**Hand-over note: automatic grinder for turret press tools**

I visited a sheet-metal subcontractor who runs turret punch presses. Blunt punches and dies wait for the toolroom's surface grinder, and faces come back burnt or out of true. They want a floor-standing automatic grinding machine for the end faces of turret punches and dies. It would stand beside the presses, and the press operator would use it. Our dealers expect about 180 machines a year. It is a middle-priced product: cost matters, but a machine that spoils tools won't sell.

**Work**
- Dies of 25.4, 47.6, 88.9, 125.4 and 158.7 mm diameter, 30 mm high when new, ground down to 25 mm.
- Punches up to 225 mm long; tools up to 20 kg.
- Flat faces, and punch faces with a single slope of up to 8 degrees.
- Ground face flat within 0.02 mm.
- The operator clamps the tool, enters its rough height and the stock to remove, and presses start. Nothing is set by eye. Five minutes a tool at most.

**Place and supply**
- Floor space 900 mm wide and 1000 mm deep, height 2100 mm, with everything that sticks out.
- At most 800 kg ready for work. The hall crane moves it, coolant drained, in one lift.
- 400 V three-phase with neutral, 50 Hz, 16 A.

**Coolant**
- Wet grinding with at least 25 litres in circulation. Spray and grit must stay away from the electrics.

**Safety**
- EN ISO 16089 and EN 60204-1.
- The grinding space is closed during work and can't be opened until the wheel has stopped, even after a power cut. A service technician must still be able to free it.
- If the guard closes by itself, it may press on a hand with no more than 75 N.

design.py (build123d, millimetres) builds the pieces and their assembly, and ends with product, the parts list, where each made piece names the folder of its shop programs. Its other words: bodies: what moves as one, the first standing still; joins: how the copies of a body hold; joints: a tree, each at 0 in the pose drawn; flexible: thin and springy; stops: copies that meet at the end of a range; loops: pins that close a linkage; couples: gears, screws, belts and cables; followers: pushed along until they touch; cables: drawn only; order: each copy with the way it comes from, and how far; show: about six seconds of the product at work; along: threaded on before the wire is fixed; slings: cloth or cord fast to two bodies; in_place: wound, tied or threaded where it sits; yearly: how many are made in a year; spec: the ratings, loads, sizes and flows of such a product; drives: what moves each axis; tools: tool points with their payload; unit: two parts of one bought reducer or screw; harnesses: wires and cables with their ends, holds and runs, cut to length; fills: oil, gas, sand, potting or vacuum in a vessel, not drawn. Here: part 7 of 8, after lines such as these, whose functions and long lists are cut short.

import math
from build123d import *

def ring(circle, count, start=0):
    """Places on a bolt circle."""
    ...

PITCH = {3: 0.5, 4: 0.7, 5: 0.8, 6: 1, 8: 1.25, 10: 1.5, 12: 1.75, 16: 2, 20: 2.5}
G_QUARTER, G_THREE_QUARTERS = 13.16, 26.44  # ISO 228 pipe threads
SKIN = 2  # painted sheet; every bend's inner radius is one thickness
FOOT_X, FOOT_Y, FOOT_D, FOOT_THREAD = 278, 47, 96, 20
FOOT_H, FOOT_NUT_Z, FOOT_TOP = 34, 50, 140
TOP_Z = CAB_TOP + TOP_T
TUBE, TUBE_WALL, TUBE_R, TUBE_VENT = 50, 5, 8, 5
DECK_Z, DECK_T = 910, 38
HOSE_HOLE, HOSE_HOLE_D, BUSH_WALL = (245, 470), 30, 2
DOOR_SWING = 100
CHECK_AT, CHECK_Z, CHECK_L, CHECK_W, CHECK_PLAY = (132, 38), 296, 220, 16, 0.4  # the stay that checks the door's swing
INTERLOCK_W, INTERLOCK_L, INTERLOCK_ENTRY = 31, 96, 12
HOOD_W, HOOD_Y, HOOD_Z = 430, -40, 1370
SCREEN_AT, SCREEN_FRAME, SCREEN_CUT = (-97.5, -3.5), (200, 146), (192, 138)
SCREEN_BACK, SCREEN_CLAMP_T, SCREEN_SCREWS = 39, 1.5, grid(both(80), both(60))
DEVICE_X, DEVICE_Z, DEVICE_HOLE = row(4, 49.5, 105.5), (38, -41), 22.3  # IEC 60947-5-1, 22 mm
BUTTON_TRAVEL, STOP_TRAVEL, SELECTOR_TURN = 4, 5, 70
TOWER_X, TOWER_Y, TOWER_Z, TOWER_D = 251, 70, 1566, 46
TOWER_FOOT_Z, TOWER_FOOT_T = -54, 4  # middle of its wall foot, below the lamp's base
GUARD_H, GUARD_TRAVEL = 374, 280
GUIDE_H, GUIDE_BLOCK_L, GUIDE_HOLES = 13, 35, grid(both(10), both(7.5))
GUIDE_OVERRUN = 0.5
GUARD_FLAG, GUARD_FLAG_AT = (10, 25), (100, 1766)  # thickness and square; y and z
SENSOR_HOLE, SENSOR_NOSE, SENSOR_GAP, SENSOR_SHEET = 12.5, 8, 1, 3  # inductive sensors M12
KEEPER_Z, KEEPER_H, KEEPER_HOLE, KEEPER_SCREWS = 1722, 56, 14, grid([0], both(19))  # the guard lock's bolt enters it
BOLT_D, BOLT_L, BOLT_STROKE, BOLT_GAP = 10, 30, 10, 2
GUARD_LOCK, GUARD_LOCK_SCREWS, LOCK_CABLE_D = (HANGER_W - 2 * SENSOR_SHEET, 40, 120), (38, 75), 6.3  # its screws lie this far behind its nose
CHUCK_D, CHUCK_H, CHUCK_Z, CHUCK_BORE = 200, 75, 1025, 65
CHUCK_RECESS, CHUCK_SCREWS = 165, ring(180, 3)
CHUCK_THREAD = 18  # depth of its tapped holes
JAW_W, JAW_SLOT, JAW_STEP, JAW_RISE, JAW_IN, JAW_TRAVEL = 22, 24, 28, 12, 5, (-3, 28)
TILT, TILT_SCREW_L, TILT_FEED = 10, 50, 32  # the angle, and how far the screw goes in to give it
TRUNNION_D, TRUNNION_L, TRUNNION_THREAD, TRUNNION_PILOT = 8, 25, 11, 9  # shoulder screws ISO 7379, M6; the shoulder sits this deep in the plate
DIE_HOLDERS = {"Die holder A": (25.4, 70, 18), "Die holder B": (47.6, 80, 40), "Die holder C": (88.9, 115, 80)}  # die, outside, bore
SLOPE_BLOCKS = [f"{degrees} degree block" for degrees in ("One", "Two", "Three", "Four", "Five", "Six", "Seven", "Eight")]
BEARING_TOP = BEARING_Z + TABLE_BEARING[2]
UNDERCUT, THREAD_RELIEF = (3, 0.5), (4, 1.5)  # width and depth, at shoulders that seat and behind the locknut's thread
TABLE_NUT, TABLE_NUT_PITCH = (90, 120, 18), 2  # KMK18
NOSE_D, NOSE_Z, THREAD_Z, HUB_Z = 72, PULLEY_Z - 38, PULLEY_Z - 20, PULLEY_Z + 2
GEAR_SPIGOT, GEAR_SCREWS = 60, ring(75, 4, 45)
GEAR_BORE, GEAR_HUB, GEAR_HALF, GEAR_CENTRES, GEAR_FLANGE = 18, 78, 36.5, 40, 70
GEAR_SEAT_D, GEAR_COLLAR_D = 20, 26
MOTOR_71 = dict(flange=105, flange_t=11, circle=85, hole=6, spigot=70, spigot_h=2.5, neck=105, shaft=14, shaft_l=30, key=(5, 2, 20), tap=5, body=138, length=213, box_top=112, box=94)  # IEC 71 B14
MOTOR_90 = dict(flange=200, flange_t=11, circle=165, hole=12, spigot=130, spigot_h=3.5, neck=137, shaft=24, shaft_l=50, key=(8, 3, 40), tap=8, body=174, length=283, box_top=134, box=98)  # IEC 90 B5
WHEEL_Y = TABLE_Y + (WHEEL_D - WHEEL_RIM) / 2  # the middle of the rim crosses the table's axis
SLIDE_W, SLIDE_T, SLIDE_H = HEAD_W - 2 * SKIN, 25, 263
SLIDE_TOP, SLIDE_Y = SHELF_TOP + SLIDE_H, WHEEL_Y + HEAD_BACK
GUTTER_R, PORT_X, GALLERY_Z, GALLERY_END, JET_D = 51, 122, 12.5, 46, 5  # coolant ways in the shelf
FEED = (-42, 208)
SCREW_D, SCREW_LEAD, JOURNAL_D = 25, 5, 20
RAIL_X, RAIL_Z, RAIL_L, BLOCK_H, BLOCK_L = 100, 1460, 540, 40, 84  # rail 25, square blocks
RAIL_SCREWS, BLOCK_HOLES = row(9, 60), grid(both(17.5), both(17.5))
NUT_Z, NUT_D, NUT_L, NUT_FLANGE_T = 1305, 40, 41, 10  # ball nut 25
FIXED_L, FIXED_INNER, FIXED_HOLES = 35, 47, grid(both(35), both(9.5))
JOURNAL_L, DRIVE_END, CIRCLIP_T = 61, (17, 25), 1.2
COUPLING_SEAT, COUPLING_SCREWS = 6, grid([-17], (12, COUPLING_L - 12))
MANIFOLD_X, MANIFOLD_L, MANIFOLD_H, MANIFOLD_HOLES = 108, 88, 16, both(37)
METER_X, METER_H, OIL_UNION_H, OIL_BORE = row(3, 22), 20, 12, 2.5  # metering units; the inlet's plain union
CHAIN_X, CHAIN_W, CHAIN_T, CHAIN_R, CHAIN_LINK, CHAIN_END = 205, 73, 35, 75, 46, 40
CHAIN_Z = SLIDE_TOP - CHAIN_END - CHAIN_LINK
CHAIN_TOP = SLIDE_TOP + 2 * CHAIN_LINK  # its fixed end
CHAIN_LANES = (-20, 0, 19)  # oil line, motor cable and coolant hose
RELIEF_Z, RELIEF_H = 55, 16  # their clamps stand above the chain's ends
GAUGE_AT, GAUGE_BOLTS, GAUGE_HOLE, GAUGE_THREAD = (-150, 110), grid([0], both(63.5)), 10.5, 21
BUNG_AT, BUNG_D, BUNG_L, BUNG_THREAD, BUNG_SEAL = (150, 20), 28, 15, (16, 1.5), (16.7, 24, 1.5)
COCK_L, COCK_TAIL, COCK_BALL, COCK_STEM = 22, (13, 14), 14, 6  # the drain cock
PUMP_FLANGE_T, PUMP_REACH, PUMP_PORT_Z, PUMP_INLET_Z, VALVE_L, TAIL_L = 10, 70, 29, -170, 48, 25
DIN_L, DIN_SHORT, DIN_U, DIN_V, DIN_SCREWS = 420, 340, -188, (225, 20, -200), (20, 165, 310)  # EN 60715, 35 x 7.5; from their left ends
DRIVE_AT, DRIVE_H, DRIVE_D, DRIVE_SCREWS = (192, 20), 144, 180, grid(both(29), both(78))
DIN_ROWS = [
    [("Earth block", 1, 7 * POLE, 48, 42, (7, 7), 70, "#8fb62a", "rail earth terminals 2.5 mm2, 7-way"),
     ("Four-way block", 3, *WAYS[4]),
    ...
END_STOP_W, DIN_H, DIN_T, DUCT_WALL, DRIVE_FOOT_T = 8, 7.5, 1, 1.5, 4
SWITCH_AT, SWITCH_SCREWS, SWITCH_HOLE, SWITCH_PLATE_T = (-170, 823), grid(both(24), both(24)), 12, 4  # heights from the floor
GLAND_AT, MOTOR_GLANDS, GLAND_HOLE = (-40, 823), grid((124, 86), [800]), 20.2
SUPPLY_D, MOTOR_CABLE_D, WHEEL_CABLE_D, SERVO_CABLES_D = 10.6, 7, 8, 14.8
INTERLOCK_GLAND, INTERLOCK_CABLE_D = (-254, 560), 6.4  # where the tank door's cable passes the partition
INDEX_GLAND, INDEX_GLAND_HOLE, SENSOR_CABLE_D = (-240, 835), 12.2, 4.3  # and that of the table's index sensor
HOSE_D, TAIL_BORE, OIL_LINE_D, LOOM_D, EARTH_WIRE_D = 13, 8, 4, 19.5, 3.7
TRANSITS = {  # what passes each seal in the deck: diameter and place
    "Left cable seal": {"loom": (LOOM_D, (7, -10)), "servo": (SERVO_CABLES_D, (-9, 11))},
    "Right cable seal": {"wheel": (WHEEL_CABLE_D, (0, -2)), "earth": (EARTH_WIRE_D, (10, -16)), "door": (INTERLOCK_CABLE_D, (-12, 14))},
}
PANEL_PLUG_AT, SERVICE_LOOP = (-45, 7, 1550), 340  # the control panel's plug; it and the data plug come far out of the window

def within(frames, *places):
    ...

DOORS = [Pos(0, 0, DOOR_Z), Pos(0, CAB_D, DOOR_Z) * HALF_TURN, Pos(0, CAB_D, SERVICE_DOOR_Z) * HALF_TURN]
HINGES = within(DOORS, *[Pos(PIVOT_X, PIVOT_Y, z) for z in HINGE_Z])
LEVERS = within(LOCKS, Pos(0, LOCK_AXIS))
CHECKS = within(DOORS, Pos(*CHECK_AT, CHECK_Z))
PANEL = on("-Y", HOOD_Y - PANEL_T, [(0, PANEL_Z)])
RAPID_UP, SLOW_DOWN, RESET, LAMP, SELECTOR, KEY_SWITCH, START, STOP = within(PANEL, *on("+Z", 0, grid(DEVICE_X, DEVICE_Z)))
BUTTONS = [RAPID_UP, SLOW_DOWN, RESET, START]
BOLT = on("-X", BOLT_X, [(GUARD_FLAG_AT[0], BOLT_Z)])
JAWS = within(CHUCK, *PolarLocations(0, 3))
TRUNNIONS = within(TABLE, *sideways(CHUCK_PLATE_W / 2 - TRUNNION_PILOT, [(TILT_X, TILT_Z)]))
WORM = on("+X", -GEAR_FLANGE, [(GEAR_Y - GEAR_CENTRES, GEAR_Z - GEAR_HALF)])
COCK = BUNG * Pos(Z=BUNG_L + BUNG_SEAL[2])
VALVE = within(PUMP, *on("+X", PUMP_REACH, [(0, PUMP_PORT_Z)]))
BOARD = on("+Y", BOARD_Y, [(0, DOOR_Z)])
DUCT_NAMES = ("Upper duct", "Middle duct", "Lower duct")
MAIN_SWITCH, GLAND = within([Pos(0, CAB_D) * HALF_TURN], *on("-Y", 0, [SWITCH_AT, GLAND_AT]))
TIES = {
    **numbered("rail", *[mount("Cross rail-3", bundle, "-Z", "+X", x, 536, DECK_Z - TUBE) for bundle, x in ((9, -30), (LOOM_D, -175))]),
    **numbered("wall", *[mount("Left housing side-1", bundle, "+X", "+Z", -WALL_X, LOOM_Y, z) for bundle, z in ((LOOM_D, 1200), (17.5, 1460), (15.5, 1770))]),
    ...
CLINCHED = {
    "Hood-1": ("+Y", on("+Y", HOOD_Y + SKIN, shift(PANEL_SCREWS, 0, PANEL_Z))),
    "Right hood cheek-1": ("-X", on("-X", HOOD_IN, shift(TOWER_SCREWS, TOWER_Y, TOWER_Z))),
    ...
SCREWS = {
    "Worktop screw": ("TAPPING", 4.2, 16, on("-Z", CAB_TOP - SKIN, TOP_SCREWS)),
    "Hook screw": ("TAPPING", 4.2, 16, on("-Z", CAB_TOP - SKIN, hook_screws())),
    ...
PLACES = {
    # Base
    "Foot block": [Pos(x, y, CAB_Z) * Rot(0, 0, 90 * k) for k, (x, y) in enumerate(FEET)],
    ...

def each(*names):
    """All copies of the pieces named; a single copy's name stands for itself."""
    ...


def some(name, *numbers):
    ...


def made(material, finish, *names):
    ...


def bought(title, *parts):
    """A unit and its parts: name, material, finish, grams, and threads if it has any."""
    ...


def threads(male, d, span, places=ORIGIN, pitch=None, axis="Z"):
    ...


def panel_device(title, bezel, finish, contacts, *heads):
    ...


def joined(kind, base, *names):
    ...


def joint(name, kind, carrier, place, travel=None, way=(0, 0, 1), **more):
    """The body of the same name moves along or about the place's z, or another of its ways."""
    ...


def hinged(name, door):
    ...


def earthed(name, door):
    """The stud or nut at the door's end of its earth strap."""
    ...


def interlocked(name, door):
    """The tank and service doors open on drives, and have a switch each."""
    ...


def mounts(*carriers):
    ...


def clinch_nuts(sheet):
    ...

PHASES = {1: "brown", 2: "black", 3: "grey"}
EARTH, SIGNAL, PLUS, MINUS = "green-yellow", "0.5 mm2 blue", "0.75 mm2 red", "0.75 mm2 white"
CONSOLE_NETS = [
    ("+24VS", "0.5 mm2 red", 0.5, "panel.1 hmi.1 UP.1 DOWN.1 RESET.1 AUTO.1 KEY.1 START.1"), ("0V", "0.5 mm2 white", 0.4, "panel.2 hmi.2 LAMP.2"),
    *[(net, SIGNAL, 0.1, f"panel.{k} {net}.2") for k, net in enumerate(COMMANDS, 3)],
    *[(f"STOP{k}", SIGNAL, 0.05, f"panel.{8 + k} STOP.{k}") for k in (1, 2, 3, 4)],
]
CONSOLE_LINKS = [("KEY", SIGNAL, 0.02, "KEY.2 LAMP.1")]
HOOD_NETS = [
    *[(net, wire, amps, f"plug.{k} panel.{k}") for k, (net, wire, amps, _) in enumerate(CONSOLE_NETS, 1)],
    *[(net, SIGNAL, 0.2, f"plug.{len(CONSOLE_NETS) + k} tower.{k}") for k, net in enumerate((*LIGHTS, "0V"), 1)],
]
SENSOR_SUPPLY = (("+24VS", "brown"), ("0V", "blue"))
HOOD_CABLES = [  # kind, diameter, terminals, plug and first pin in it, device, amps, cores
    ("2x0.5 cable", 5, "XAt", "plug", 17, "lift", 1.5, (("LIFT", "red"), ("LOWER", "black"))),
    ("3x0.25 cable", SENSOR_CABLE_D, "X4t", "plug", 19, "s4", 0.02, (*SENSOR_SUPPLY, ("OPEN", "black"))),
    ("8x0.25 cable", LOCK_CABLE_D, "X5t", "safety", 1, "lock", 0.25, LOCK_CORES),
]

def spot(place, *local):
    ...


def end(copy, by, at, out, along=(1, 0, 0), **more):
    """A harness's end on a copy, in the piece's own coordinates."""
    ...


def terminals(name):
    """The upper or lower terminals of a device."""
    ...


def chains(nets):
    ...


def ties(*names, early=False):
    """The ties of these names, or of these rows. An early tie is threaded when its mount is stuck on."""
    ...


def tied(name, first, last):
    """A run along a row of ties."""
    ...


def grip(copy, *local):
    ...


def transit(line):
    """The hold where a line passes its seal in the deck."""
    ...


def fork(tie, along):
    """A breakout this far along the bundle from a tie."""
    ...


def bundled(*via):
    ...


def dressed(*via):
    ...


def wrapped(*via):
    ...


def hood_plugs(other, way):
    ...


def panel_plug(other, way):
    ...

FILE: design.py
def hood_loom():
    """From its plugs under the roof and down into the console, where it ends in two plugs on service loops."""
    ends = {
        "s4": end("Proximity switch-4", "lead", (0, 0, -52), (0, 0, -1)),
        "lock": end("Guard lock-1", "lead", (0, GUARD_LOCK[1] / 2, -95), (0, 1, 0)),
        "data": end("Touch panel-1", "RJ45", (-20, SCREEN_CUT[1] / 2, -28), (0, 1, 0)),
        "tower": end("Tower base-1", "lead", (HOOD_W / 2 - TOWER_X, 0, TOWER_FOOT_Z), (-1, 0, 0), (0, 1, 0), pitch=2),
        "lift": end("Actuator-1", "lead", (0, 60, -42), (0, 1, 0)),
        **hood_plugs("Control loom", 1), **panel_plug("Panel loom", 1),
    }
    holds = {
        **ties("wall 3", "roof", "hanger"), **ties("front", "cheek", early=True),
        "f": fork("roof 2", 25), "g": fork("front 1", -20), "h": fork("front 2", -20), "i": fork("roof 2", -30), "j": fork("wall 3", -15),
    }
    runs = [
        ["plug", 53, "j"], ["link", 110, "j"], ["safety", 91, "j"], bundled("j", 15, "wall 3"),
        wrapped("wall 3", 365, [-220, 450, 1860], "roof 1"), bundled("roof 1", 90, "f", 25, "roof 2", 30, "i", 96, "roof 3"),
        ["f", 140, "lift"], ["i", 118, "hanger 1", 125, [-105, 100, 1795], "s4"],
        ["hanger 1", 149, [-160, 120, GUARD_FLAG_AT[1]], "hanger 2", 140, "hanger 3", 132, "lock"],
        wrapped("roof 3", 120, "front 1"), dressed("front 1", 20, "g"), wrapped("g", 140, "front 2"), dressed("front 2", 20, "h"),
        {"via": ["g", 120, "front 3", 135, "front 4", 85, "cheek 1", 150, "cheek 2"], "cover": "tape"}, dressed("cheek 2", 74, "tower"),
        ["h", SERVICE_LOOP, [-60, -26, 1592], [-150, -28, 1590], [-176, -18, 1616], [-146, -8, 1642], "data"],
        {"via": ["h", SERVICE_LOOP, [25, -22, 1585], [75, -10, 1600], [55, 4, 1640], [-15, 7, 1625], "panel"], "cover": "braid"},
    ]
    cables = [*[cable(kind, d, plug, device, amps, *cores, pins=(pin, 1)) for kind, d, _, plug, pin, device, amps, cores in HOOD_CABLES],
              {"kind": "Cat6 patch cable", "d": 4, "from": "link", "to": "data"}]
    return {"name": "Hood loom", "after": "Gland nut-1", "ends": ends, "holds": holds, "runs": runs, "wires": chains(HOOD_NETS), "cables": cables}


def panel_loom():
    """The control panel is wired on the bench, face down, and ends in one plug."""
    contacts = dict(zip(("UP", "DOWN", "RESET", "LAMP", "AUTO", "KEY", "START", "STOP"),
                        (*some("Button contacts", 1, 2, 3), "Lamp holder-1", "Selector contacts-1", "Key switch contacts-1", "Button contacts-4", "Emergency stop contacts-1")))
    ends = {
        **{name: end(copy, "ferrule", (0, 20 * side, -38), (0, side, 0), pitch=6) for (name, copy), side in zip(contacts.items(), (-1, 1) * 4)},
        "hmi": end("Touch panel-1", "ferrule", (20, SCREEN_CUT[1] / 2, -28), (0, 1, 0), pitch=5),
        **panel_plug("Hood loom", -1),
    }
    holds = {**ties("console"), "k": fork("console", 15), **{f"p{k}": {"at": spot(PANEL[0], x - 12, sum(DEVICE_Z) / 2, -50), "along": [1, 0, 0]} for k, x in enumerate(DEVICE_X)}}
    runs = [
        ["panel", 33, "k"], ["hmi", 85, [-77, 6, 1545], "k"], dressed("k", 15, "console"), ["console", 80, "p0"],
        *[dressed(f"p{k}", 50, f"p{k + 1}") for k in range(3)], *[[f"p{k // 2}", 25, name] for k, name in enumerate(contacts)],
    ]
    return {"name": "Panel loom", "after": "Emergency stop contacts-1", "ends": ends, "holds": holds, "runs": runs, "wires": chains(CONSOLE_NETS + CONSOLE_LINKS)}


def cable(kind, d, start, finish, amps, *cores, pins=(1, 1)):
    """pins: where the first core lies at each end."""
    return {"kind": kind, "d": d, "from": start, "to": finish, "cores": [[net, str(pins[0] + k), str(pins[1] + k), colour, 0 if net == "PE" else amps] for k, (net, colour) in enumerate(cores)]}

def single_lines():
    """Cables and hoses that go their own way."""
    def line(name, start, finish, holds, runs, kind, after="Gland nut-1"):
        return {"name": name, "after": after, "ends": {"a": start, "b": finish}, "holds": holds, "runs": runs, "cables": [kind]}

    def motor(kind, d, tag, amps):
        return cable(kind, d, "a", "b", amps, *[(f"{tag}{k}", colour) for k, colour in PHASES.items()], ("PE", EARTH))

    def oil(name, start, finish, holds, *runs):
        return line(f"Oil line, {name}", start, finish, holds, list(runs), {"kind": "PA hose 4x2.5", "d": OIL_LINE_D, "from": "a", "to": "b"}, "Relief screw-3")

    def meter(manifold, port):
        return end(manifolds[manifold - 1], "fitting", (METER_X[port], 0, MANIFOLD_H + METER_H), (0, 0, 1))

    def carriage(number, x):
        return end(f"Feed carriage-{number}", "fitting", (x, BLOCK_L / 2, BLOCK_H - 7), (0, 1, 0), after="@column")

    def earth(number, u, v):
        return end(f"Earth stud-{number}", "ring M6", (0, 0, 3), (u, v, 0), (0, 0, 1))

    def interlock(number, tag, nets, holds, *via):
        """Both break contacts of a door's switch."""
        switch = end(f"Interlock switch-{number}", "lead", (INTERLOCK_W / 2, 0, INTERLOCK_ENTRY - INTERLOCK_L), (0, 0, -1))
        return line(f"Door interlock {number}", terminals(tag), switch, {**holds, "entry": grip(f"Interlock gland-{number}", 0, 0, 18)}, [["a", *via, "entry", 30, "b"]],
                    cable("4x0.75 cable", INTERLOCK_CABLE_D, "a", "b", 0.05, *zip(nets, ("brown", "white", "blue", "black"))))

    def lane(k):
        return {"fixed": grip("Strain relief-1", CHAIN_LANES[k], 0, 0), "moving": grip("Strain relief-2", CHAIN_LANES[k], 0, 0)}

    manifolds = each("Oil manifold", "Oil inlet manifold")
    live = [*[(f"L{k}", colour) for k, colour in PHASES.items()], ("N", "blue")]
    loop = {"via": ["fixed", round(CHAIN_TOP + SLIDE_TOP + 2 * (RELIEF_Z - CHAIN_Z) + math.pi * CHAIN_R), "moving"], "chain": True}
    return [
        {"name": "Supply", "after": "Gland nut-1",
         "ends": {"mains": {"by": "open", "at": spot(GLAND, 0, 0, 32), "out": [0, -1, 0]}, "jacket": {"by": "strip", "at": [80, 650, 825], "along": [0.8, -0.6, 0]},
                  "switch": end("Main switch-1", "ferrule", (0, 16, -SKIN - 50), (0, 0, -1), pitch=9), "XEt": terminals("XEt"), "frame": earth(1, 1, 0), "housing": earth(2, 0, -1)},
         "holds": {"gland": grip("Gland-1", 0, 0, 18), **transit("earth")},
         "runs": [["mains", 14, "gland", 145, "jacket", 130, "switch"], ["jacket", 215, "XEt"],
                  ["XEt", 125, [140, 540, 780], [147, 510, 800], "frame"], ["XEt", 270, [205, 590, 830], "deck", 205, [250, 632, 1025], "housing"]],
         "cables": [cable("5x2.5 cable", SUPPLY_D, "mains", "jacket", 11, *live, ("PE", EARTH))],
         "wires": [*[[net, f"jacket.{k}", f"switch.{k}", f"2.5 mm2 {colour}", 11] for k, (net, colour) in enumerate(live, 1)],
                   *[["PE", f"XEt.{k}", pin, f"2.5 mm2 {EARTH}"] for k, pin in enumerate(("housing.1", "jacket.5", "frame.1"), 1)]]},
        *[{"name": f"Door earth {k}", "after": "Gland nut-1", "ends": {"a": earth(2 * k + 1, 0, -1), "b": earth(2 * k + 2, 0, 1)},
           "runs": [["a", 170, spot(door, 240, 45, 89), "b"]], "wires": [["PE", "a.1", "b.1", f"2.5 mm2 flex {EARTH}"]]} for k, door in enumerate(DOORS, 1)],
        line("Wheel motor", terminals("XWt"), end("Wheel motor-1", "lead", (112, 0, -55 - MOTOR_90["box"]), (0, 0, -1)), {**ties("wheel"), **ties("wheel 5", "wheel 6", early=True), **lane(1), **transit("wheel")},
             [["a", 295, [150, 570, 830], "deck", 270, *tied("wheel", 1, 4), 265, [260, 657, 1750], "fixed"], loop,
              ["moving", 378, [160, 440, 1640], [90, 414, 1525], "wheel 5", 132, "wheel 6", 96, "b"]], motor("4x1.5 chain cable", WHEEL_CABLE_D, "W", 4.6)),
        line("Table motor", terminals("XTt"), end("Table motor-1", "lead", (92, 0, -55), (0, 0, 1)), {"gland": grip("Motor gland-2", 0, 0, 18)},
             [["a", 118, "gland", 325, [70, 420, 735], "b"]], motor("4x1 cable", MOTOR_CABLE_D, "T", 1.1)),
        line("Pump", terminals("XPt"), end("Pump-1", "M12 power 4", (35, -74, 110), (1, 0, 0), (0, 1, 0), after="@tank"), {"gland": grip("Motor gland-1", 0, 0, 18), **ties("pump")},
             [["a", 118, "gland", 160, [MOTOR_GLANDS[0][0], 450, 770], "pump", 405, [70, 400, 490], "b"]], motor("4x1 cable", MOTOR_CABLE_D, "P", 0.4)),
        line("Fan", terminals("XFt"), end("Fan-1", "lead", (50, 50, -60), (0, 0, -1)), ties("fan"), [["a", 335, [-205, 570, 790], [-300, 590, 730], "fan", 260, [-245, 590, 450], "b"]],
             cable("3x0.75 cable", 6, "a", "b", 0.1, ("3L", "brown"), ("N", "blue"), ("PE", EARTH))),
        line("Table index", terminals("X6t"), end("Proximity switch-5", "lead", (0, 0, -52), (0, 0, -1)), {"gland": grip("Index gland-1", 0, 0, 16), **ties("index", early=True)},
             [["a", 165, [-232, 550, 790], "gland", 130, "index 2", 60, "index 1", 162, "b"]], cable("3x0.25 cable", SENSOR_CABLE_D, "a", "b", 0.02, *SENSOR_SUPPLY, ("INDEX", "black"))),
        interlock(1, "XDt", ("STOP2", "DOOR1", "STOP4", "DOOR3"), {**ties("tank", "post"), "gland": grip("Interlock gland-3", 0, 0, 18)},
                  137, "post 2", 142, "post 1", 150, [-278, 562, 574], [-254, 525, 560], "gland", 140, "tank 3", 115, "tank 2", 115, "tank 1", 145),
        interlock(2, "XSt", ("DOOR1", "DOOR2", "DOOR3", "DOOR4"), {**ties("service"), **transit("door")},
                  174, "service 1", 127, "service 2", 120, "service 3", 210, [195, 620, 880], "deck", 184, [238, 682, 1020], "service 4", 138),
        line("Feed command", end("Controller-1", "pluggable 3.81 8", (32, -19, DIN_H + 70), (0, 0, 1)), end("Servo drive-1", "D-sub 15", (-15, -DRIVE_H / 2, 140), (0, -1, 0), (0, 0, 1)), {},
             [["a", 260, spot(BOARD[0], 90, -60, 140), spot(BOARD[0], 133, -130, 140), "b"]],
             cable("8x0.14 screened twisted-pair cable", 6, "a", "b", 0.01, *zip([net + pole for net in ("PULSE", "DIR", "A", "B") for pole in "+-"], ("white", "brown", "green", "yellow", "grey", "pink", "blue", "red")))),
        line("Wheel load", end("Power transducer-1", "pluggable 3.81 2", (0, 0, DIN_H + 115), (0, 0, 1)), end("Controller-1", "pluggable 3.81 2", (-35, 0, DIN_H + 70), (0, 0, 1)), {},
             [["a", 150, spot(BOARD[0], -15, DIN_V[1], 168), "b"]], cable("2x0.25 screened twisted-pair cable", 4.5, "a", "b", 0.01, ("LOAD+", "white"), ("LOAD-", "brown"))),
        {"name": "Servo", "after": "Gland nut-1",
         "ends": {"power": end("Servo drive-1", "pluggable 5.08 6", (-15, DRIVE_H / 2, 105), (0, 1, 0), (0, 0, 1)), "signal": end("Servo drive-1", "D-sub 9", (-15, DRIVE_H / 2, 155), (0, 1, 0), (0, 0, 1)),
                  "motor": end("Servo-1", "M17 6", (0, 54, 80), (0, 1, 0)), "encoder": end("Servo-1", "M12 4", (0, 54, 132), (0, 1, 0))},
         "holds": {**ties("servo"), **transit("servo")},
         "runs": [["power", 210, "servo 1"], ["signal", 190, "servo 1"],
                  wrapped("servo 1", 270, "deck", 195, "servo 2", 377, *tied("servo", 3, 5), 146, "servo 6", 150, "servo 7"),
                  ["servo 7", 150, "motor"], ["servo 7", 130, "encoder"]],
         "cables": [cable("6x0.75 screened cable", 8, "power", "motor", 4.2, ("U", "brown"), ("V", "black"), ("W", "grey"), ("PE", EARTH), ("BRAKE+", "red"), ("BRAKE-", "white")),
                    cable("4x0.25 screened cable", 5.2, "signal", "encoder", 0.1, ("5V", "red"), ("GND", "black"), ("DATA+", "blue"), ("DATA-", "white"))]},
        line("Coolant hose", end("Valve-1", "fitting", (0, 0, VALVE_L + TAIL_L), (0, 0, 1), after="@tank"), end("Hose tail-1", "fitting", (0, 0, TAIL_L), (0, 0, 1)), {**ties("hose"), **lane(2)},
             [["a", 195, "hose 1", 150, *tied("hose", 2, 4), 440, [*HOSE_HOLE, DECK_Z], [*HOSE_HOLE, TOP_Z], *tied("hose", 5, 8), 280, [270, 572, 1755], "fixed"], loop,
              ["moving", 600, [175, 400, 1670], [PORT_X, WHEEL_Y, 1540], "b"]], {"kind": "PVC hose 13x9", "d": HOSE_D, "from": "a", "to": "b"}),
        oil("main", end("Lubricator-1", "fitting", (0, 235, 50), (0, 1, 0)), end(manifolds[1], "fitting", (METER_X[2], 0, MANIFOLD_H + OIL_UNION_H), (0, 0, 1)), {**ties("oil 1"), **lane(0)},
            ["a", 395, [-195, 620, 1660], "oil 1", 360, [60, 630, 1715], [150, 625, 1735], "fixed"], loop, ["moving", 143, [157, 456, 1620], "b"]),
        oil("link", *[end(manifolds[k - 1], "fitting", (side * MANIFOLD_L / 2, 0, 6), (side, 0, 0), (0, 1, 0)) for k, side in ((2, -1), (1, 1))], {}, ["a", 132, [0, SLIDE_Y - SLIDE_T - 2, SLIDE_TOP + 6], "b"]),
        oil("upper left", meter(1, 1), carriage(2, 14), {}, ["a", 95, [-97, 447, 1572], "b"]),
        oil("upper right", meter(2, 1), carriage(4, -14), {}, ["a", 95, [97, 447, 1572], "b"]),
        oil("lower left", meter(1, 0), carriage(1, -8), ties("oil 2", early=True), ["a", 242, [-130, 452, 1580], [-130, 462, 1520], [-129, 457, 1432], "oil 2", 41, "b"]),
        oil("lower right", meter(2, 0), carriage(3, -10), ties("oil 5", "oil 6", early=True), ["a", 137, [76, 450, 1580], [64, 457, 1540], "oil 5", 80, "oil 6", 85, "b"]),
        oil("ball nut", meter(1, 2), end("Ball nut-1", "fitting", (-28.5, -12, -NUT_FLANGE_T / 2), (-0.92, -0.39, 0), (0, 0, 1), after="@column"), ties("oil 3", "oil 4", early=True),
            ["a", 137, [-76, 450, 1580], [-64, 457, 1540], "oil 3", 80, "oil 4", 138, [-62, 457, NUT_Z], "b"]),
    ]


BLUE, GREY, YELLOW, BARE = "#1972dd paint", "#c8c8c3 paint", "#d9961e paint", "stainless steel"
OUT_BY_DOOR = ((0, 0, -225), (0, -600, 0))  # from under the deck
TILT_TURN = round(360 * TILT_FEED / PITCH[10])
WET_SCREWS = ("Guard screw", "Head cover screw", "Splash skirt screw", "Table skirt screw", "Apron screw", "Lower bellows screw", "Upper bellows screw", "Pan screw", "Liner screw",
              "Wheel screw", "Arbor screw", "Scale screw", "Pump screw", "Cheek screw", "Level screw", "Guard lock screw", "Keeper screw")
DOOR_NAMES = {1: "tank", 2: "electrics", 3: "service"}
LOW_MOUNT = each("Tie mount")[list(TIES).index("front 2")]  # it lies before the console wall
BUTTON_NAMES = {"rapid up": "White button-1", "slow down": "White button-2", "reset": "Black button-1", "start": "Green button-1"}

product = {
    "name": "Turret punch and die grinding machine",
    "yearly": 180,
    "pieces": {
        **made("mild steel S235", BLUE, "Sill rail", "Side rail", "Cross rail", "Post", "Top rail", "Deck", "Top pillar", "Plate boss", "Tank guide", "Tank stop", "Hinge arm", "Door lug", "Tongue lug", "Interlock bracket",
               "Housing sole", "Door jamb", "Jack block",
               "Column foot", "Column face", "Left column side", "Right column side", "Column rib", "Column back", "Column cap", "Lifting arm", "Rail bar", "Datum bar", "Upper pad", "Lower pad", "Gear cradle", "Cradle web", "Jack lug"),
        **made("steel DC01", BLUE, "Floor", "Partition", "Cabinet front", "Cabinet back", "Cabinet side", "Cabinet top", "Hook", "Door", "Door stop", "Door lintel", "Stay track", "Stay lug",
               "Left housing side", "Right housing side", "Housing back", "Housing roof", "Roof hatch", "Apron", "Service plate", "Holder ledge"),
        **made("steel DC01", GREY, "Hood", "Left hood cheek", "Right hood cheek", "Console wall", "Roof lug", "Sensor hanger"),
        **made("mild steel S235", GREY, "Hood post", "Hood beam", "Guide strip"),
        **made("steel DC01", YELLOW, "Head box", "Head cover"),
        **made("mild steel S235", YELLOW, "Shelf", "Slide plate", "Gusset"),
        **made("mild steel S235", "zinc steel", "Door stay", "Servo plate", "Feed flag", "Chain arm", "Chain bracket", "Mounting plate"),
        **made("steel C45", "blackened steel", "Bearing carrier", "Spacer sleeve", "Gear shaft", "Nut housing"),
        **made("steel C45", "nickel", "Seal cap", "Table plate", "Tilt cheek", "Chuck plate", "Arbor", "Clamp plate", *DIE_HOLDERS, *SLOPE_BLOCKS),
        **made("stainless steel 304", BARE, "Control panel", "Guard", "Guard lug", "Tilt scale", "Guard flag", "Table skirt", "Slinger", "Splash skirt", "Wheel shroud", "Pan", "Pan end", "Pan collar", "Pan spout",
               "Left liner", "Right liner", "Drain pipe", "Drain stay", "Belt guard", "Belt tunnel", "Tunnel wall", "Index bracket", "Cheek shim",
               "Tank", "Tank front", "Tank end", "Drain boss", "Baffle", "Tank grip", "Tank lid", "Basket"),
        "Foot block": {"folder": "foot_block", "material": "mild steel S235", "finish": BLUE, "threads": threads(False, FOOT_THREAD, (0, TUBE))},
        "Table spindle": {"folder": "table_spindle", "material": "steel C45", "finish": "nickel", "threads": threads(True, TABLE_NUT[0], (THREAD_Z - BEARING_TOP, HUB_Z - THREAD_RELIEF[0] - BEARING_TOP), pitch=TABLE_NUT_PITCH)},
        **made("plywood", "mahogany", "Worktop"),
        **{name: {"bought": f"{standard} {'' if standard == 'TAPPING' else 'M'}{d}x{length}"} for name, (standard, d, length, _) in SCREWS.items()},
        **{name: {"bought": "{} M{}x{}".format(*SCREWS[name]), "material": "stainless steel", "finish": BARE} for name in WET_SCREWS},
        "Head front screw": {"bought": "ISO4762 M5x10", "finish": "blackened steel"},
        "Clinch nut": {"bought": "CLINCH M4"},
        "Foot nut": {"bought": "ISO4035 M20"},
        "Foot lock nut": {"bought": "ISO4032 M20", "finish": BLUE},
        "Foot washer": {"bought": "ISO7089 M20"},
        "Clevis nut": {"bought": "ISO7040 M6"},
        "Guard lock nut": {"bought": "ISO7040 M6", "material": "stainless steel", "finish": BARE},
        "Lubricator nut": {"bought": "ISO7040 M6"},
        "Pump nut": {"bought": "ISO7040 M6", "material": "stainless steel", "finish": BARE},
        **bought("steel spacer sleeve 8.4 x 15 x 25", ("Worktop spacer", "steel", "zinc steel", 24)),
        "Cradle washer": {"bought": "ISO7089 M8"},
        "Tilt clamp washer": {"bought": "ISO7089 M8"},
        **bought("shoulder screw 8 x 25, M6, ISO 7379, stainless", ("Trunnion", "stainless steel", BARE, 14, threads(True, 6, (0, -TRUNNION_THREAD)))),
        **bought("rest button DIN 6321 A, 16 x 5, hardened", ("Rest button", "hardened steel", "blackened steel", 11)),
        "Level nut": {"bought": "ISO4035 M8", "material": "stainless steel", "finish": BARE},
        "Cheek dowel": {"bought": "ISO2338 6x30", "material": "stainless steel", "finish": BARE},
        **bought("ribbed safety washer M8, 8.4 x 13 x 0.8, stainless", ("Wheel washer", "stainless steel", BARE, 0.5)),
        "Wheel motor washer": {"bought": "ISO7089 M10"},
        "Column dowel": {"bought": "ISO2338 12x45"},
        "Drive pin": {"bought": "ISO2338 5x20", "material": "stainless steel", "finish": BARE},
        **bought("grooved pin with round head ISO 8746, 6 x 12", ("Stay pin", "steel", "zinc steel", 4)),
        **bought("clevis pin 6 x 17 with head and ring groove", ("Hinge pin", "steel", "zinc steel", 5)),
        **bought("clevis pin 6 x 11 with head and ring groove", ("Stay pivot", "steel", "zinc steel", 3.5)),
        **{name: {"bought": "DIN6799 4"} for name in ("Hinge clip", "Stay clip")},
        "Edge band": {"bought": "wood-grain edge band 25 x 1.5, from the roll", "material": "ABS", "finish": "mahogany", "grams": 120, "flexible": True},
        **bought("self-adhesive foam tape 12 x 3", ("Door strip", "EPDM foam", "black rubber", 6)),
        **bought("self-adhesive foam D section 10 x 13, from the roll", ("Hinge seal", "EPDM foam", "black rubber", 11)),
        **bought("self-adhesive foam pad 33 x 18 x 15", ("Corner pad", "EPDM foam", "black rubber", 1.3)),
        **bought("self-adhesive foam gasket 12 x 3", ("Door gasket", "EPDM foam", "black rubber", 9)),
        **bought("split cable entry seal for a 60 mm hole, two ways, IP54", ("Left cable seal", "NBR rubber", "black rubber", 160)),
        **bought("split cable entry seal for a 60 mm hole, three ways, IP54", ("Right cable seal", "NBR rubber", "black rubber", 180)),
        **bought("flanged rubber grommet sleeve for a 30 mm hole", ("Hose bush", "NBR rubber", "black rubber", 11)),
        **bought("bonded seal M6, 6.7 x 11 x 1, nitrile", ("Pan washer", "stainless steel", BARE, 0.5)),
        **bought("bonded seal M16, 16.7 x 24 x 1.5, nitrile", ("Drain seal", "stainless steel", BARE, 2)),
        **bought("oil-resistant polyurethane sealant, from the cartridge", ("Pan sealant", "rubber PU", "grey rubber", 18)),
        **bought("mini ball valve M16x1.5 with hose tail 13", ("Drain cock", "brass", "nickel", 75, threads(True, BUNG_THREAD[0], (0, -12), pitch=BUNG_THREAD[1])),
                 ("Drain cock handle", "brass", "red paint", 25)),
        **bought("coolant sight gauge with two hollow bolts M10, 127 apart", ("Level gauge", "aluminium and clear pa6", "black plastic", 149, threads(True, 10, (0, -GAUGE_THREAD), GAUGE_BOLTS))),
        "Gauge nut": {"bought": "ISO4035 M10", "material": "stainless steel", "finish": BARE},
        **{name: {"bought": f"shaft circlip DIN 471 {d} x 1.2", "material": "spring steel", "finish": "blackened steel", "grams": 1.4}
           for name, d in (("Circlip", JOURNAL_D), ("Lower gear clip", GEAR_BORE), ("Upper gear clip", GEAR_SEAT_D))},
        **bought("cone-head grease nipple M6", ("Grease nipple", "steel", "zinc steel", 3, threads(True, 6, (0, -5.5)))),
        "Jack nut": {"bought": "ISO4032 M8"},
        **bought("parallel key DIN 6885 A 12 x 8 x 28", ("Table key", "steel C45", "steel", 19)),
        **bought("parallel key DIN 6885 A 6 x 6 x 28", ("Gear key", "steel C45", "steel", 8)),
        **bought("levelling foot 96, M20 x 100, 20 kN", ("Foot", "steel", "chrome", 900, threads(True, FOOT_THREAD, (FOOT_NUT_Z, FOOT_TOP)))),
        **bought("flush lever lock 88 x 28 with key barrel and cam", ("Lock housing", "zinc alloy", "satin chrome", 110), ("Lock bracket", "steel", "zinc steel", 20),
                 ("Lock lever", "zinc alloy", "satin chrome", 55), ("Lock barrel", "brass", "grey steel", 5), ("Lock cam", "steel", "zinc steel", 22)),
        **bought("tongue safety switch with wide slot for hinged doors, 2 NC, 24 V, IP67", ("Interlock switch", "pa6-gf30", "red plastic", 110, threads(False, 20, (-INTERLOCK_L, INTERLOCK_ENTRY - INTERLOCK_L), [(INTERLOCK_W / 2, 0)], 1.5)),
                 ("Interlock tongue", "stainless steel", BARE, 22)),
        **bought("touch panel 7 inch, 24 V 7 W", ("Touch panel", "ABS", "black plastic", 740, threads(False, 4, (-SCREEN_BACK, 9 - SCREEN_BACK), SCREEN_SCREWS)), ("Screen", "glass", "#394048 plastic", 40)),
        **bought("mounting clamp for a touch panel", ("Screen clamp", "steel", "zinc steel", 8)),
        **bought("split key ring 18", ("Key ring", "spring steel", "nickel", 0.5)),
        **bought("spare key", ("Spare key", "brass", "nickel", 8)),
        **panel_device("push button switch 22 mm with metal bezel, spring return, 1 NO, 24 V", "Button bezel", "chrome", "Button contacts",
                       ("White button", "pc", "#ecebe0 plastic", 3), ("Black button", "pc", "black plastic", 3), ("Green button", "pc", "#0c9468 plastic", 3)),
        **panel_device("signal lamp 22 mm, white LED 24 V 0.5 W", "Lamp bezel", "chrome", "Lamp holder", ("Lamp lens", "pc", "white plastic", 4)),
        **panel_device("selector switch 22 mm, 2 positions, maintained, 1 NO", "Selector bezel", "black plastic", "Selector contacts", ("Selector knob", "pa6", "black plastic", 7)),
        **panel_device("key-operated switch 22 mm, off and on, detented, 24 V", "Key switch bezel", "black plastic", "Key switch contacts", ("Switch key", "zinc alloy", "chrome", 24)),
        **panel_device("emergency stop button 22 mm, 33 mm head, twist release, 2 NC", "Emergency stop collar", "chrome", "Emergency stop contacts", ("Emergency stop head", "pa6", "#d81828 plastic", 10)),
        **bought("signal light tower 46, three LED tiers, folding wall foot, 24 V 4 W", ("Tower base", "ABS", "#f0eee4 plastic", 130), ("Green lens", "pc", "#08b878 plastic", 50),
                 ("Amber lens", "pc", "#ff7d12 plastic", 50), ("Red lens", "pc", "#e01420 plastic", 50), ("Tower cap", "ABS", "#f0eee4 plastic", 10)),
        **bought("miniature profile rail 12, 386 long, with two carriages", ("Guard rail", "stainless steel", "ground steel", 250),
                 ("Guard carriage", "stainless steel", "ground steel", 35, threads(False, 3, (GUIDE_H, GUIDE_H - 4), GUIDE_HOLES))),
        **bought("rubber buffer 10 x 10 with M4 stud", ("Guard bumper", "NBR rubber", "black rubber", 2, threads(True, 4, (0, -4)))),
        **bought("electric linear track actuator with sealing strip and end switches, 24 V 36 W, 150 N, 60 mm/s, stroke 300, self-locking",
                 ("Actuator", "aluminium", "aluminium", 1300), ("Actuator slider", "acetal", "black plastic", 110)),
        **bought("inductive proximity sensor M12, flush, extended range 4 mm, PNP, 24 V", ("Proximity switch", "brass", "nickel", 25, threads(True, 12, (SENSOR_NOSE, -36), pitch=1))),
        **bought("guard locking switch with solenoid bolt and coded keeper, spring locked, 1000 N, two safety inputs, two monitored outputs (OSSD), PL e, IP67, 24 V 6 W",
                 ("Guard lock", "pa6-gf30", "red plastic", 320), ("Guard bolt", "stainless steel", BARE, 18),
                 ("Guard keeper", "stainless steel", BARE, 90, threads(False, 5, (0, GUARD_FLAG[0]), KEEPER_SCREWS))),
        **bought("hex lock nut M12x1, 17 across flats, 4 high", *[(name, "brass", "nickel", 4, threads(False, 12, (0, 4), pitch=1)) for name in ("Front switch nut", "Rear switch nut")]),
        **bought("crossed roller bearing 100 x 150 x 20, sealed", ("Table bearing outer ring", "bearing steel", "ground steel", 800), ("Table bearing inner ring", "bearing steel", "ground steel", 650)),
        **bought("radial shaft seal 120 x 140 x 12 NBR", ("Table seal", "NBR rubber", "black rubber", 60)),
        **bought("radial shaft seal 45 x 62 x 8 FKM", ("Arbor seal", "FKM rubber", "black rubber", 15)),
        **bought("slotted lock nut KMK18 with locking insert and grub screw, M90x2", ("Table locknut", "steel", "steel", 560, threads(False, TABLE_NUT[0], (0, TABLE_NUT[2]), pitch=2))),
        **bought("precision lock nut M20x1", ("Screw locknut", "steel", "blackened steel", 40, threads(False, JOURNAL_D, (0, 11), pitch=1))),
        **bought("three-jaw scroll chuck 200, plain back, recess 165, bore 65", ("Chuck", "cast iron", "steel", 12400, threads(False, 10, (0, CHUCK_THREAD), CHUCK_SCREWS)),
                 ("Jaw", "hardened steel", "ground steel", 600), ("Chuck pinion", "hardened steel", "blackened steel", 120)),
        **bought("worm gearbox size 040 for side mounting, 30 to 1, hollow shaft 18, input 71 B14, 45 N m", ("Gearbox", "aluminium", "blue paint", 1380, threads(False, 6, (0, -10), GEAR_SCREWS)),
                 ("Worm wheel", "cast iron and bronze", "steel", 310), ("Worm", "case-hardening steel", "steel", 276)),
        **bought("three-phase flange motor, frame 71 B14, 370 W, 1370 rpm, 400 V", ("Table motor", "aluminium", "grey paint", 5460, threads(False, 6, (0, -MOTOR_71["flange_t"]), ring(MOTOR_71["circle"], 4, 45))),
                 ("Table motor shaft", "steel", "steel", 540)),
        **bought("three-phase flange motor, frame 90L B5, 2200 W, 2870 rpm, 400 V, located drive-end bearing", ("Wheel motor", "aluminium", "grey paint", 13650),
                 ("Wheel motor shaft", "steel", "steel", 1350, threads(False, 8, (MOTOR_90["shaft_l"], MOTOR_90["shaft_l"] - 20)))),
        **bought("timing pulley 8M, 28 teeth, flanged, for belt 30, bore 20 keyed", ("Gear pulley", "steel", "blackened steel", 900)),
        **bought("timing pulley 8M, 56 teeth, for belt 30, bore 95 keyed", ("Table pulley", "steel", "blackened steel", 2200)),
        "Belt": {"bought": "timing belt round-tooth 8 mm, 30 wide, endless, 720 long, 90 teeth", "material": "rubber", "finish": "black rubber", "grams": 120, "flexible": True},
        **bought("profile rail 25, 540 long, with two square carriages, 26.5 kN", ("Feed rail", "bearing steel", "ground steel", 1730),
                 ("Feed carriage", "bearing steel", "ground steel", 510, threads(False, 6, (BLOCK_H, BLOCK_H - 8), BLOCK_HOLES))),
        **bought("ball screw and nut 25 x 5, thread 368 long, 16.9 kN", ("Ball screw", "bearing steel", "bright steel", 1540, threads(True, JOURNAL_D, (JOURNAL_L, FIXED_INNER - 2), pitch=1)),
                 ("Ball nut", "bearing steel", "grey steel", 368)),
        **bought("fixed screw support BK20 with angular contact bearings", ("Fixed support", "steel C45", "blackened steel", 1035), ("Fixed bearing", "bearing steel", "ground steel", 123)),
        **bought("free screw support BF20 with ball bearing", ("Free support", "steel C45", "blackened steel", 686), ("Free bearing", "bearing steel", "ground steel", 70)),
        **bought("polyurethane buffer ring 27 x 40 x 30", ("Buffer", "polyurethane rubber", "yellow plastic", 23)),
        **bought("bellows coupling 15 N m, clamping hubs 17 and 19", ("Coupling", "aluminium", "aluminium", 215, threads(False, 5, (-1, -16), COUPLING_SCREWS, axis="X"))),
        **bought("AC servo motor 80, 750 W, 3000 rpm, 2.39 N m, 230 V, with brake and encoder", ("Servo", "aluminium", "black paint", 2506), ("Servo shaft", "steel", "steel", 374)),
        **bought("lubrication pump 2 l, 24 V 28 W, 15 bar, with level switch", ("Lubricator", "aluminium", "grey paint", 2500)),
        **bought("oil distributor, three ports, with metering units", ("Oil manifold", "brass", "brass", 200)),
        **bought("oil distributor with inlet union, through port and two metering units", ("Oil inlet manifold", "brass", "brass", 195)),
        **bought("drag chain 25 x 57 inside, R 75", ("Drag chain", "pa6 glass filled", "black plastic", 420)),
        "Bellows": {"bought": "flat bellows way cover 322 x 13, 16 folds, 65 to 360 long", "material": "rubber coated fabric", "finish": "black rubber", "grams": 320, "flexible": True},
        **bought("CBN cup grinding wheel 150 x 35 x 50.8, rim 10 x 4, 35 m/s, body to order with coolant gutter 92 to 118 x 4 and eight holes 5", ("Cup wheel", "aluminium", "aluminium", 570), ("Wheel rim", "resin-bonded CBN", "grey steel", 50)),
        **bought("hose tail G1/4 with union nut for hose 13 x 9", ("Hose tail", "brass", "brass", 30, threads(True, G_QUARTER, (0, -8), pitch=1.337))),
        **bought("jointed coolant hose G1/4 with swivel elbow and round nozzle", ("Nozzle", "POM", "black plastic", 30, threads(True, G_QUARTER, (0, 8), pitch=1.337))),
        **bought("immersion coolant pump 40 l/min, 0.5 bar, 120 W, 400 V", ("Pump", "cast iron", "grey paint", 4600, threads(False, G_THREE_QUARTERS, (PUMP_REACH, PUMP_REACH - 16), [(0, PUMP_PORT_Z)], 1.814, "X")
                                                                                 + threads(False, G_THREE_QUARTERS, (PUMP_INLET_Z, PUMP_INLET_Z + 16), pitch=1.814))),
        **bought("suction strainer G3/4, pipe fitting with slotted filter basket", ("Suction strainer", "stainless steel 304", BARE, 115, threads(True, G_THREE_QUARTERS, (0, 12), pitch=1.814))),
        **bought("ball valve G3/4 with union for hose 13 x 9", ("Valve", "brass", "nickel", 220, threads(True, G_THREE_QUARTERS, (0, -12), pitch=1.814)), ("Valve lever", "brass", "red paint", 70)),
        **bought("oil-resistant NBR drain hose 40 x 48", ("Drain hose", "NBR rubber", "black rubber", 315)),
        **bought("worm drive hose clip 40 to 60", ("Hose clip", "stainless steel", BARE, 25)),
        **bought("filter fleece 234 x 224", ("Filter mat", "polyester felt", "white felt", 15)),
        **bought("DIN rail 35 x 7.5, 420 long", ("DIN rail", "steel", "zinc steel", 142)),
        **bought("DIN rail 35 x 7.5, 340 long", ("Short DIN rail", "steel", "zinc steel", 115)),
        **bought("self-adhesive cable tie mount 28 x 28", ("Tie mount", "pa66", "white plastic", 1.5)),
        **bought("split strain relief clamp for three lines", ("Strain relief", "pa66", "black plastic", 40)),
        **bought("flanged weld stud M6 x 16", ("Earth stud", "steel", "copper", 5, threads(True, 6, (16, 3)))),
        "Earth nut": {"bought": "ISO7040 M6"},
        **bought("end stop for DIN rail 35, screw clamp", ("End stop", "pa66", "grey plastic", 10)),
        **bought("slotted wiring duct 40 x 100 with cover, 420 long", *[(name, "PVC", "grey plastic", 105) for name in DUCT_NAMES], ("Duct cover", "PVC", "grey plastic", 35)),
        **bought("slotted wiring duct 40 x 100 with cover, 580 long", ("Riser duct", "PVC", "grey plastic", 200), ("Riser cover", "PVC", "grey plastic", 50)),
        **{name: {"bought": title, "material": "pa66", "finish": f"{colour} plastic", "grams": grams} for devices in DIN_ROWS for name, *_, grams, colour, title in devices},
        **bought("servo drive 750 W, 230 V, with quick stop, brake output and two-channel safe torque off with feedback contact", ("Servo drive", "aluminium", "dark grey plastic", 1600)),
        **bought("rotary main switch 32 A, 3-pole with neutral terminal, 400 V, lockable", ("Main switch", "pa66", "black plastic", 170, threads(False, 4, (-SKIN, -SKIN - 9), SWITCH_SCREWS)),
                 ("Main switch plate", "pa66", "yellow plastic", 18), ("Main switch handle", "pa66", "red plastic", 25)),
        **bought("cable gland M20x1.5 with lock nut", *[(name, "pa66", "black plastic", 10, threads(True, 20, (0, -9), pitch=1.5)) for name in ("Gland", "Motor gland", "Interlock gland")],
                 ("Gland nut", "pa66", "black plastic", 2, threads(False, 20, (0, 5), pitch=1.5))),
        **bought("cable gland M12x1.5 with lock nut", ("Index gland", "pa66", "black plastic", 4, threads(True, 12, (0, -8), pitch=1.5)),
                 ("Index gland nut", "pa66", "black plastic", 1, threads(False, 12, (0, 5), pitch=1.5))),
        **bought("filter fan 124, 55 m3/h, 230 V 19 W", ("Inlet grille", "ABS", "light grey plastic", 300), ("Fan", "aluminium", "black paint", 600), ("Inlet mat", "polyester felt", "white felt", 4)),
        **bought("outlet filter 124", ("Outlet grille", "ABS", "light grey plastic", 200), ("Outlet mat", "polyester felt", "white felt", 4)),
    },
    "bodies": {
        "frame": each("Deck"),
        "feed": each("Shelf", "Slide plate", "Gusset", "Feed carriage", "Carriage screw", "Ball nut", "Ball nut screw", "Nut housing", "Nut housing screw", "Feed flag", "Flag screw", "Chain arm", "Chain arm screw",
                     "Oil manifold", "Oil inlet manifold", "Manifold screw", "Wheel motor", "Wheel motor washer", "Wheel motor screw", "Arbor seal", "Gallery plug", "Hose tail", "Nozzle", "Splash skirt", "Wheel shroud",
                     "Splash skirt screw", "Head box", "Head front screw", "Head side screw", "Head cover", "Head cover screw", "Upper bellows screw",
                     "Strain relief-2", *some("Relief screw", 3, 4), *mounts("Slide plate-1", "Gusset-1"), *clinch_nuts("Head box-1")),
        "feed screw": each("Ball screw", "Fixed bearing", "Free bearing", "Circlip", "Screw locknut", "Coupling", "Coupling screw", "Servo shaft"),
        "wheel": each("Wheel motor shaft", "Arbor", "Slinger", "Cup wheel", "Wheel rim", "Arbor screw", "Clamp plate", "Drive pin", "Wheel washer", "Wheel screw"),
        "table": each("Table spindle", "Table bearing inner ring", "Spacer sleeve", "Table key", "Table pulley", "Table locknut", "Table plate", "Table plate screw", "Table skirt", "Table skirt screw",
                      "Rest button", "Tilt scale", "Scale screw", "Tilt cheek", "Cheek shim", "Cheek dowel", "Cheek screw", "Index screw"),
        "tilt": each("Chuck plate", "Trunnion", "Level screw", "Level nut", "Tilt clamp screw", "Tilt clamp washer", "Chuck", "Chuck pinion", "Chuck screw"),
        "tilt screw": each("Tilt screw"),
        **{f"jaw {k}": some("Jaw", k) for k in (1, 2, 3)},
        "gear shaft": each("Gear shaft", "Worm wheel", "Gear key", "Gear pulley", "Lower gear clip", "Upper gear clip"),
        "worm": each("Worm", "Table motor shaft"),
        "guard lift": each("Actuator slider"),
        "guard": each("Guard", "Guard lug", "Guard flag", "Guard keeper", "Keeper screw", "Guard carriage", "Guard screw"),
        "guard bolt": each("Guard bolt"),
        **{f"{name} door": [f"Door-{k}", f"Lock housing-{k}", f"Lock bracket-{k}", f"Stay track-{k}", *hinged("Door lug", k), *hinged("Hinge pin", k), *hinged("Hinge clip", k),
                            *earthed("Earth stud", k), *earthed("Earth nut", k), *interlocked("Tongue lug", k), *interlocked("Interlock tongue", k), *interlocked("Tongue screw", k)] for k, name in DOOR_NAMES.items()},
        **{f"{name} stay": [f"Door stay-{k}", f"Stay pin-{k}", f"Stay pivot-{k}", f"Stay clip-{k}"] for k, name in DOOR_NAMES.items()},
        **{f"{name} lock": [f"Lock lever-{k}", f"Lock barrel-{k}", f"Lock cam-{k}"] for k, name in DOOR_NAMES.items()},
        **{name: [copy] for name, copy in BUTTON_NAMES.items()},
        "emergency stop": each("Emergency stop head"),
        "selector": each("Selector knob"),
        "key switch": each("Switch key", "Key ring", "Spare key"),
        "main switch": each("Main switch handle"),
        "valve": each("Valve lever"),
        "drain cock": each("Drain cock handle"),
    },
    "joins": [
        *[join for k, (carrier, skin) in enumerate((("Post-4", "Cabinet front"), ("Post-3", "Cabinet back"), ("Door jamb-2", "Housing back")), 1)
          for join in joined("weld", carrier, *hinged("Hinge arm", k)) + joined("weld", skin, f"Door stop-{k}", f"Door lintel-{k}") + joined("weld", f"Door lintel-{k}", f"Stay lug-{k}")
          + joined("weld", f"Door-{k}", f"Stay track-{k}", *hinged("Door lug", k)) + joined("press", f"Door stay-{k}", f"Stay pin-{k}")],
        *joined("weld", "Guard", "Guard lug", "Guard flag"),
        *joined("weld", "Drain pipe", "Drain stay", "Belt guard"),
        *[[stud, carrier, "weld"] for stud, carrier in zip(each("Earth stud"), ("Partition-1", "Right housing side-1", "Post-4", "Door-1", "Post-3", "Door-2", "Door jamb-2", "Door-3"))],
        *[join for carrier in ("Housing back", "Housing roof", "Door lintel-3") for join in joined("weld", carrier, "Door jamb")],
        *joined("weld", "Sensor hanger", "Hood", "Hood beam", "Left hood cheek"),
        *[[piece, f"{carrier}-{k}", "weld"] for name, carrier in (("Interlock bracket", "Door stop"), ("Tongue lug", "Door")) for k in DOOR_NAMES for piece in interlocked(name, k)],
        *joined("weld", "Side rail-1", *some("Foot block", 1, 4), *some("Cross rail", 1, 5), "Post-2"),
        *joined("weld", "Side rail-2", *some("Foot block", 2, 3), *some("Cross rail", 1, 5), "Post-5"),
        *joined("weld", "Sill rail-1", *some("Foot block", 1, 2), "Cabinet front"),
        *joined("weld", "Sill rail-2", *some("Foot block", 3, 4), "Cabinet back"),
        *[[post, foot, "weld"] for post, foot in zip(some("Post", 1, 4, 6, 3), each("Foot block"))],
        *joined("weld", "Top rail-1", *some("Post", 1, 2, 3), *some("Cross rail", 2, 3, 4)),
        *joined("weld", "Top rail-2", *some("Post", 4, 5, 6), *some("Cross rail", 2, 3, 4)),
        *joined("weld", "Deck", "Top rail", "Top pillar", "Jack block", *some("Cross rail", 2, 3, 4)),
        *joined("weld", "Floor", "Side rail", "Sill rail", *some("Cross rail", 1, 5), "Tank guide", "Tank stop", "Partition"),
        *joined("weld", "Partition", "Plate boss", *some("Post", 2, 5), "Cross rail-3"),
        *joined("weld", "Cabinet front", "Cabinet side", *some("Post", 1, 4), "Cross rail-2"),
        *joined("weld", "Cabinet back", "Cabinet side", *some("Post", 3, 6), "Cross rail-4"),
        *[[side, rail, "weld"] for name in ("Top rail", "Side rail") for side, rail in zip(each("Cabinet side"), each(name))],
        *joined("weld", "Cabinet top", "Top pillar", "Cabinet front", "Cabinet back", "Cabinet side"),
        *[join for sheet in CLINCHED for join in joined("press", sheet, *clinch_nuts(sheet))],
        *joined("press", "Deck", *TRANSITS, "Hose bush"),
        *joined("glue", "Worktop", "Edge band", "Pan sealant"),
        *[[foam, stop, "glue"] for foam, stop in zip(("Door strip-1", "Door gasket-1", "Door strip-2"), each("Door stop"))],
        *joined("weld", "Door lintel-1", *some("Post", 1, 4)),
        *joined("weld", "Door lintel-2", *some("Post", 3, 6)),
        *joined("glue", "Post-3", "Hinge seal", "Corner pad"),
        *[[clip, pin, "snap"] for clip, pin in zip(each("Hinge clip", "Stay clip"), each("Hinge pin", "Stay pivot"))],
        *joined("weld", "Left housing side", "Housing back", "Housing roof", "Housing sole-1"),
        *joined("weld", "Right housing side", "Housing back", "Housing roof", "Housing sole-2"),
        *joined("weld", "Housing back", "Housing roof"),
        *joined("weld", "Hood", "Left hood cheek", "Right hood cheek", "Console wall", "Hood beam"),
        *joined("weld", "Hood beam", "Left hood cheek", "Right hood cheek", "Roof lug"),
        *joined("weld", "Left hood cheek", "Hood post-1", "Guide strip-1", "Console wall"),
        *joined("weld", "Right hood cheek", "Hood post-2", "Guide strip-2", "Console wall"),
        *joined("glue", "Touch panel", "Screen"),
        *joined("linked", "Key ring", "Switch key", "Spare key"),
        *joined("press", "Seal cap", "Table seal"),
        *joined("press", "Table plate", "Rest button", "Cheek dowel"),
        *joined("weld", "Cabinet side-2", "Holder ledge"),
        *joined("rests", "Holder ledge", *DIE_HOLDERS, *SLOPE_BLOCKS),
        *joined("glue", "Bearing carrier", "Riser plug", "Cross plug"),  # screwed in with thread sealant
        *joined("snap", "Gear shaft", "Lower gear clip", "Upper gear clip"),
        *joined("weld", "Gear cradle", "Cradle web", "Jack lug"),

        *joined("weld", "Column face", "Column foot", "Column cap", "Left column side", "Right column side", "Column rib", "Rail bar", "Datum bar", "Upper pad", "Lower pad"),
        *[join for side in ("Left column side", "Right column side") for join in joined("weld", side, "Column foot", "Column cap", "Column back", "Column rib")],
        *joined("weld", "Column back", "Column foot", "Column cap"),
        *joined("weld", "Column cap", "Lifting arm"),
        *joined("press", "Column foot", "Column dowel"),
        *joined("clamp", "Coupling", "Ball screw", "Servo shaft"),
        *joined("snap", "Ball screw", "Circlip"),
        ["Buffer-1", "Free support-1", "glue"],
        ["Buffer-2", "Fixed support-1", "glue"],
        *joined("weld", "Shelf", "Slide plate", "Gusset"),
        *joined("weld", "Slide plate", "Gusset"),
        *joined("weld", "Splash skirt", "Wheel shroud"),
        *joined("press", "Shelf", "Arbor seal"),
        *joined("glue", "Shelf", "Gallery plug"),  # screwed in with thread sealant
        *joined("press", "Arbor", "Slinger"),
        *joined("press", "Clamp plate", "Drive pin"),
        *joined("weld", "Pan", "Pan end", "Pan collar", "Pan spout"),
        *joined("clamp", "Drain hose", "Hose clip"),
        *joined("press", "Pan spout", "Drain hose"),
        *joined("weld", "Tank", "Tank front", "Tank end", "Baffle"),
        *joined("weld", "Tank front", "Tank grip-1", "Drain boss"),
        *joined("weld", "Tank end", "Tank grip-2"),
        *joined("rests", "Floor", "Tank"),
        *joined("rests", "Tank", "Tank lid"),
        *joined("rests", "Tank lid", "Basket"),
        *joined("rests", "Basket", "Filter mat"),
        *[join for k, rail in enumerate(("DIN rail-1", "Short DIN rail", "DIN rail-2"), 1) for join in joined("clamp", rail, *some("End stop", 2 * k - 1, 2 * k))],
        *[[mount, carrier, "glue"] for mount, (carrier, *_) in zip(each("Tie mount"), TIES.values())],
        *joined("snap", "Cabinet side-1", "Inlet grille"),
        *joined("snap", "Cabinet side-2", "Outlet grille"),
    ],
    "joints": [
        joint("feed", "slide", "frame", PLACES["Ball nut"][0], FEED),
        joint("feed screw", "hinge", "frame", PLACES["Ball screw"][0]),
        joint("wheel", "hinge", "feed", PLACES["Arbor"][0]),
        joint("table", "hinge", "frame", PLACES["Table spindle"][0]),
        joint("tilt", "hinge", "table", TRUNNIONS[0], (0, TILT), holds_by=["Tilt clamp washer-1", "Tilt cheek-1"]),
        joint("tilt screw", "screw", "tilt", PLACES["Tilt screw"][0], (0, TILT_TURN), (0, 0, -1), pitch=PITCH[10]),
        *[joint(f"jaw {k}", "slide", "tilt", place, JAW_TRAVEL, (1, 0, 0), holds_by=["Chuck-1", f"Jaw-{k}"]) for k, place in enumerate(within(JAWS, Pos(Z=CHUCK_H)), 1)],
        joint("gear shaft", "hinge", "frame", PLACES["Gear shaft"][0]),
        joint("worm", "hinge", "frame", WORM[0]),
        joint("guard lift", "slide", "frame", PLACES["Actuator slider"][0], (-GUARD_TRAVEL, 0)),
        joint("guard", "slide", "guard lift", PLACES["Actuator slider"][0], (0, GUARD_TRAVEL + GUIDE_OVERRUN), after={"guard lift": -GUARD_TRAVEL}, holds_by="hand"),
        joint("guard bolt", "slide", "frame", BOLT[0], (0, BOLT_STROKE), after={"guard lift": -GUARD_TRAVEL}),
        *[joint(f"{name} door", "hinge", "frame", HINGES[2 * k - 1], (0, DOOR_SWING), after={f"{name} lock": 90}) for k, name in DOOR_NAMES.items()],
        *[joint(f"{name} lock", "hinge", f"{name} door", LEVERS[k - 1], (0, 90), holds_by=[f"Lock housing-{k}", f"Lock lever-{k}"]) for k, name in DOOR_NAMES.items()],
        *[joint(f"{name} stay", "hinge", "frame", CHECKS[k - 1]) for k, name in DOOR_NAMES.items()],
        *[joint(name, "slide", "frame", place, (-BUTTON_TRAVEL, 0)) for name, place in zip(BUTTON_NAMES, BUTTONS)],
        joint("emergency stop", "slide", "frame", STOP, (-STOP_TRAVEL, 0)),
        joint("selector", "hinge", "frame", SELECTOR, (0, SELECTOR_TURN)),
        joint("key switch", "hinge", "frame", KEY_SWITCH, (0, SELECTOR_TURN)),
        joint("main switch", "hinge", "frame", MAIN_SWITCH, (0, 90)),
        joint("valve", "hinge", "frame", VALVE[0] * Pos(Z=VALVE_L / 2), (0, 90), (0, 1, 0)),
        joint("drain cock", "hinge", "frame", COCK * Pos(Z=COCK_L / 2), (0, 90), (0, 1, 0)),
    ],
    "loops": [{"between": [f"{name} door", f"{name} stay"], "type": "slot", "at": spot(CHECKS[k - 1], -CHECK_L, 0, -SKIN / 2), "axis": [0, 0, 1], "along": [1, 0, 0]} for k, name in DOOR_NAMES.items()],
    "stops": [{"joint": "tilt", "at": 0, "between": ["Level screw-1", "Rest button-2"]},
              {"joint": "guard", "at": 0, "between": ["Guard lug-1", "Actuator slider-1"]},
              {"joint": "guard", "at": GUARD_TRAVEL + GUIDE_OVERRUN, "between": ["Guard carriage-2", "Guard bumper-2"]},
              *[{"joint": f"{name} door", "at": DOOR_SWING, "between": [f"Stay track-{k}", f"Stay pin-{k}"]} for k, name in DOOR_NAMES.items()]],
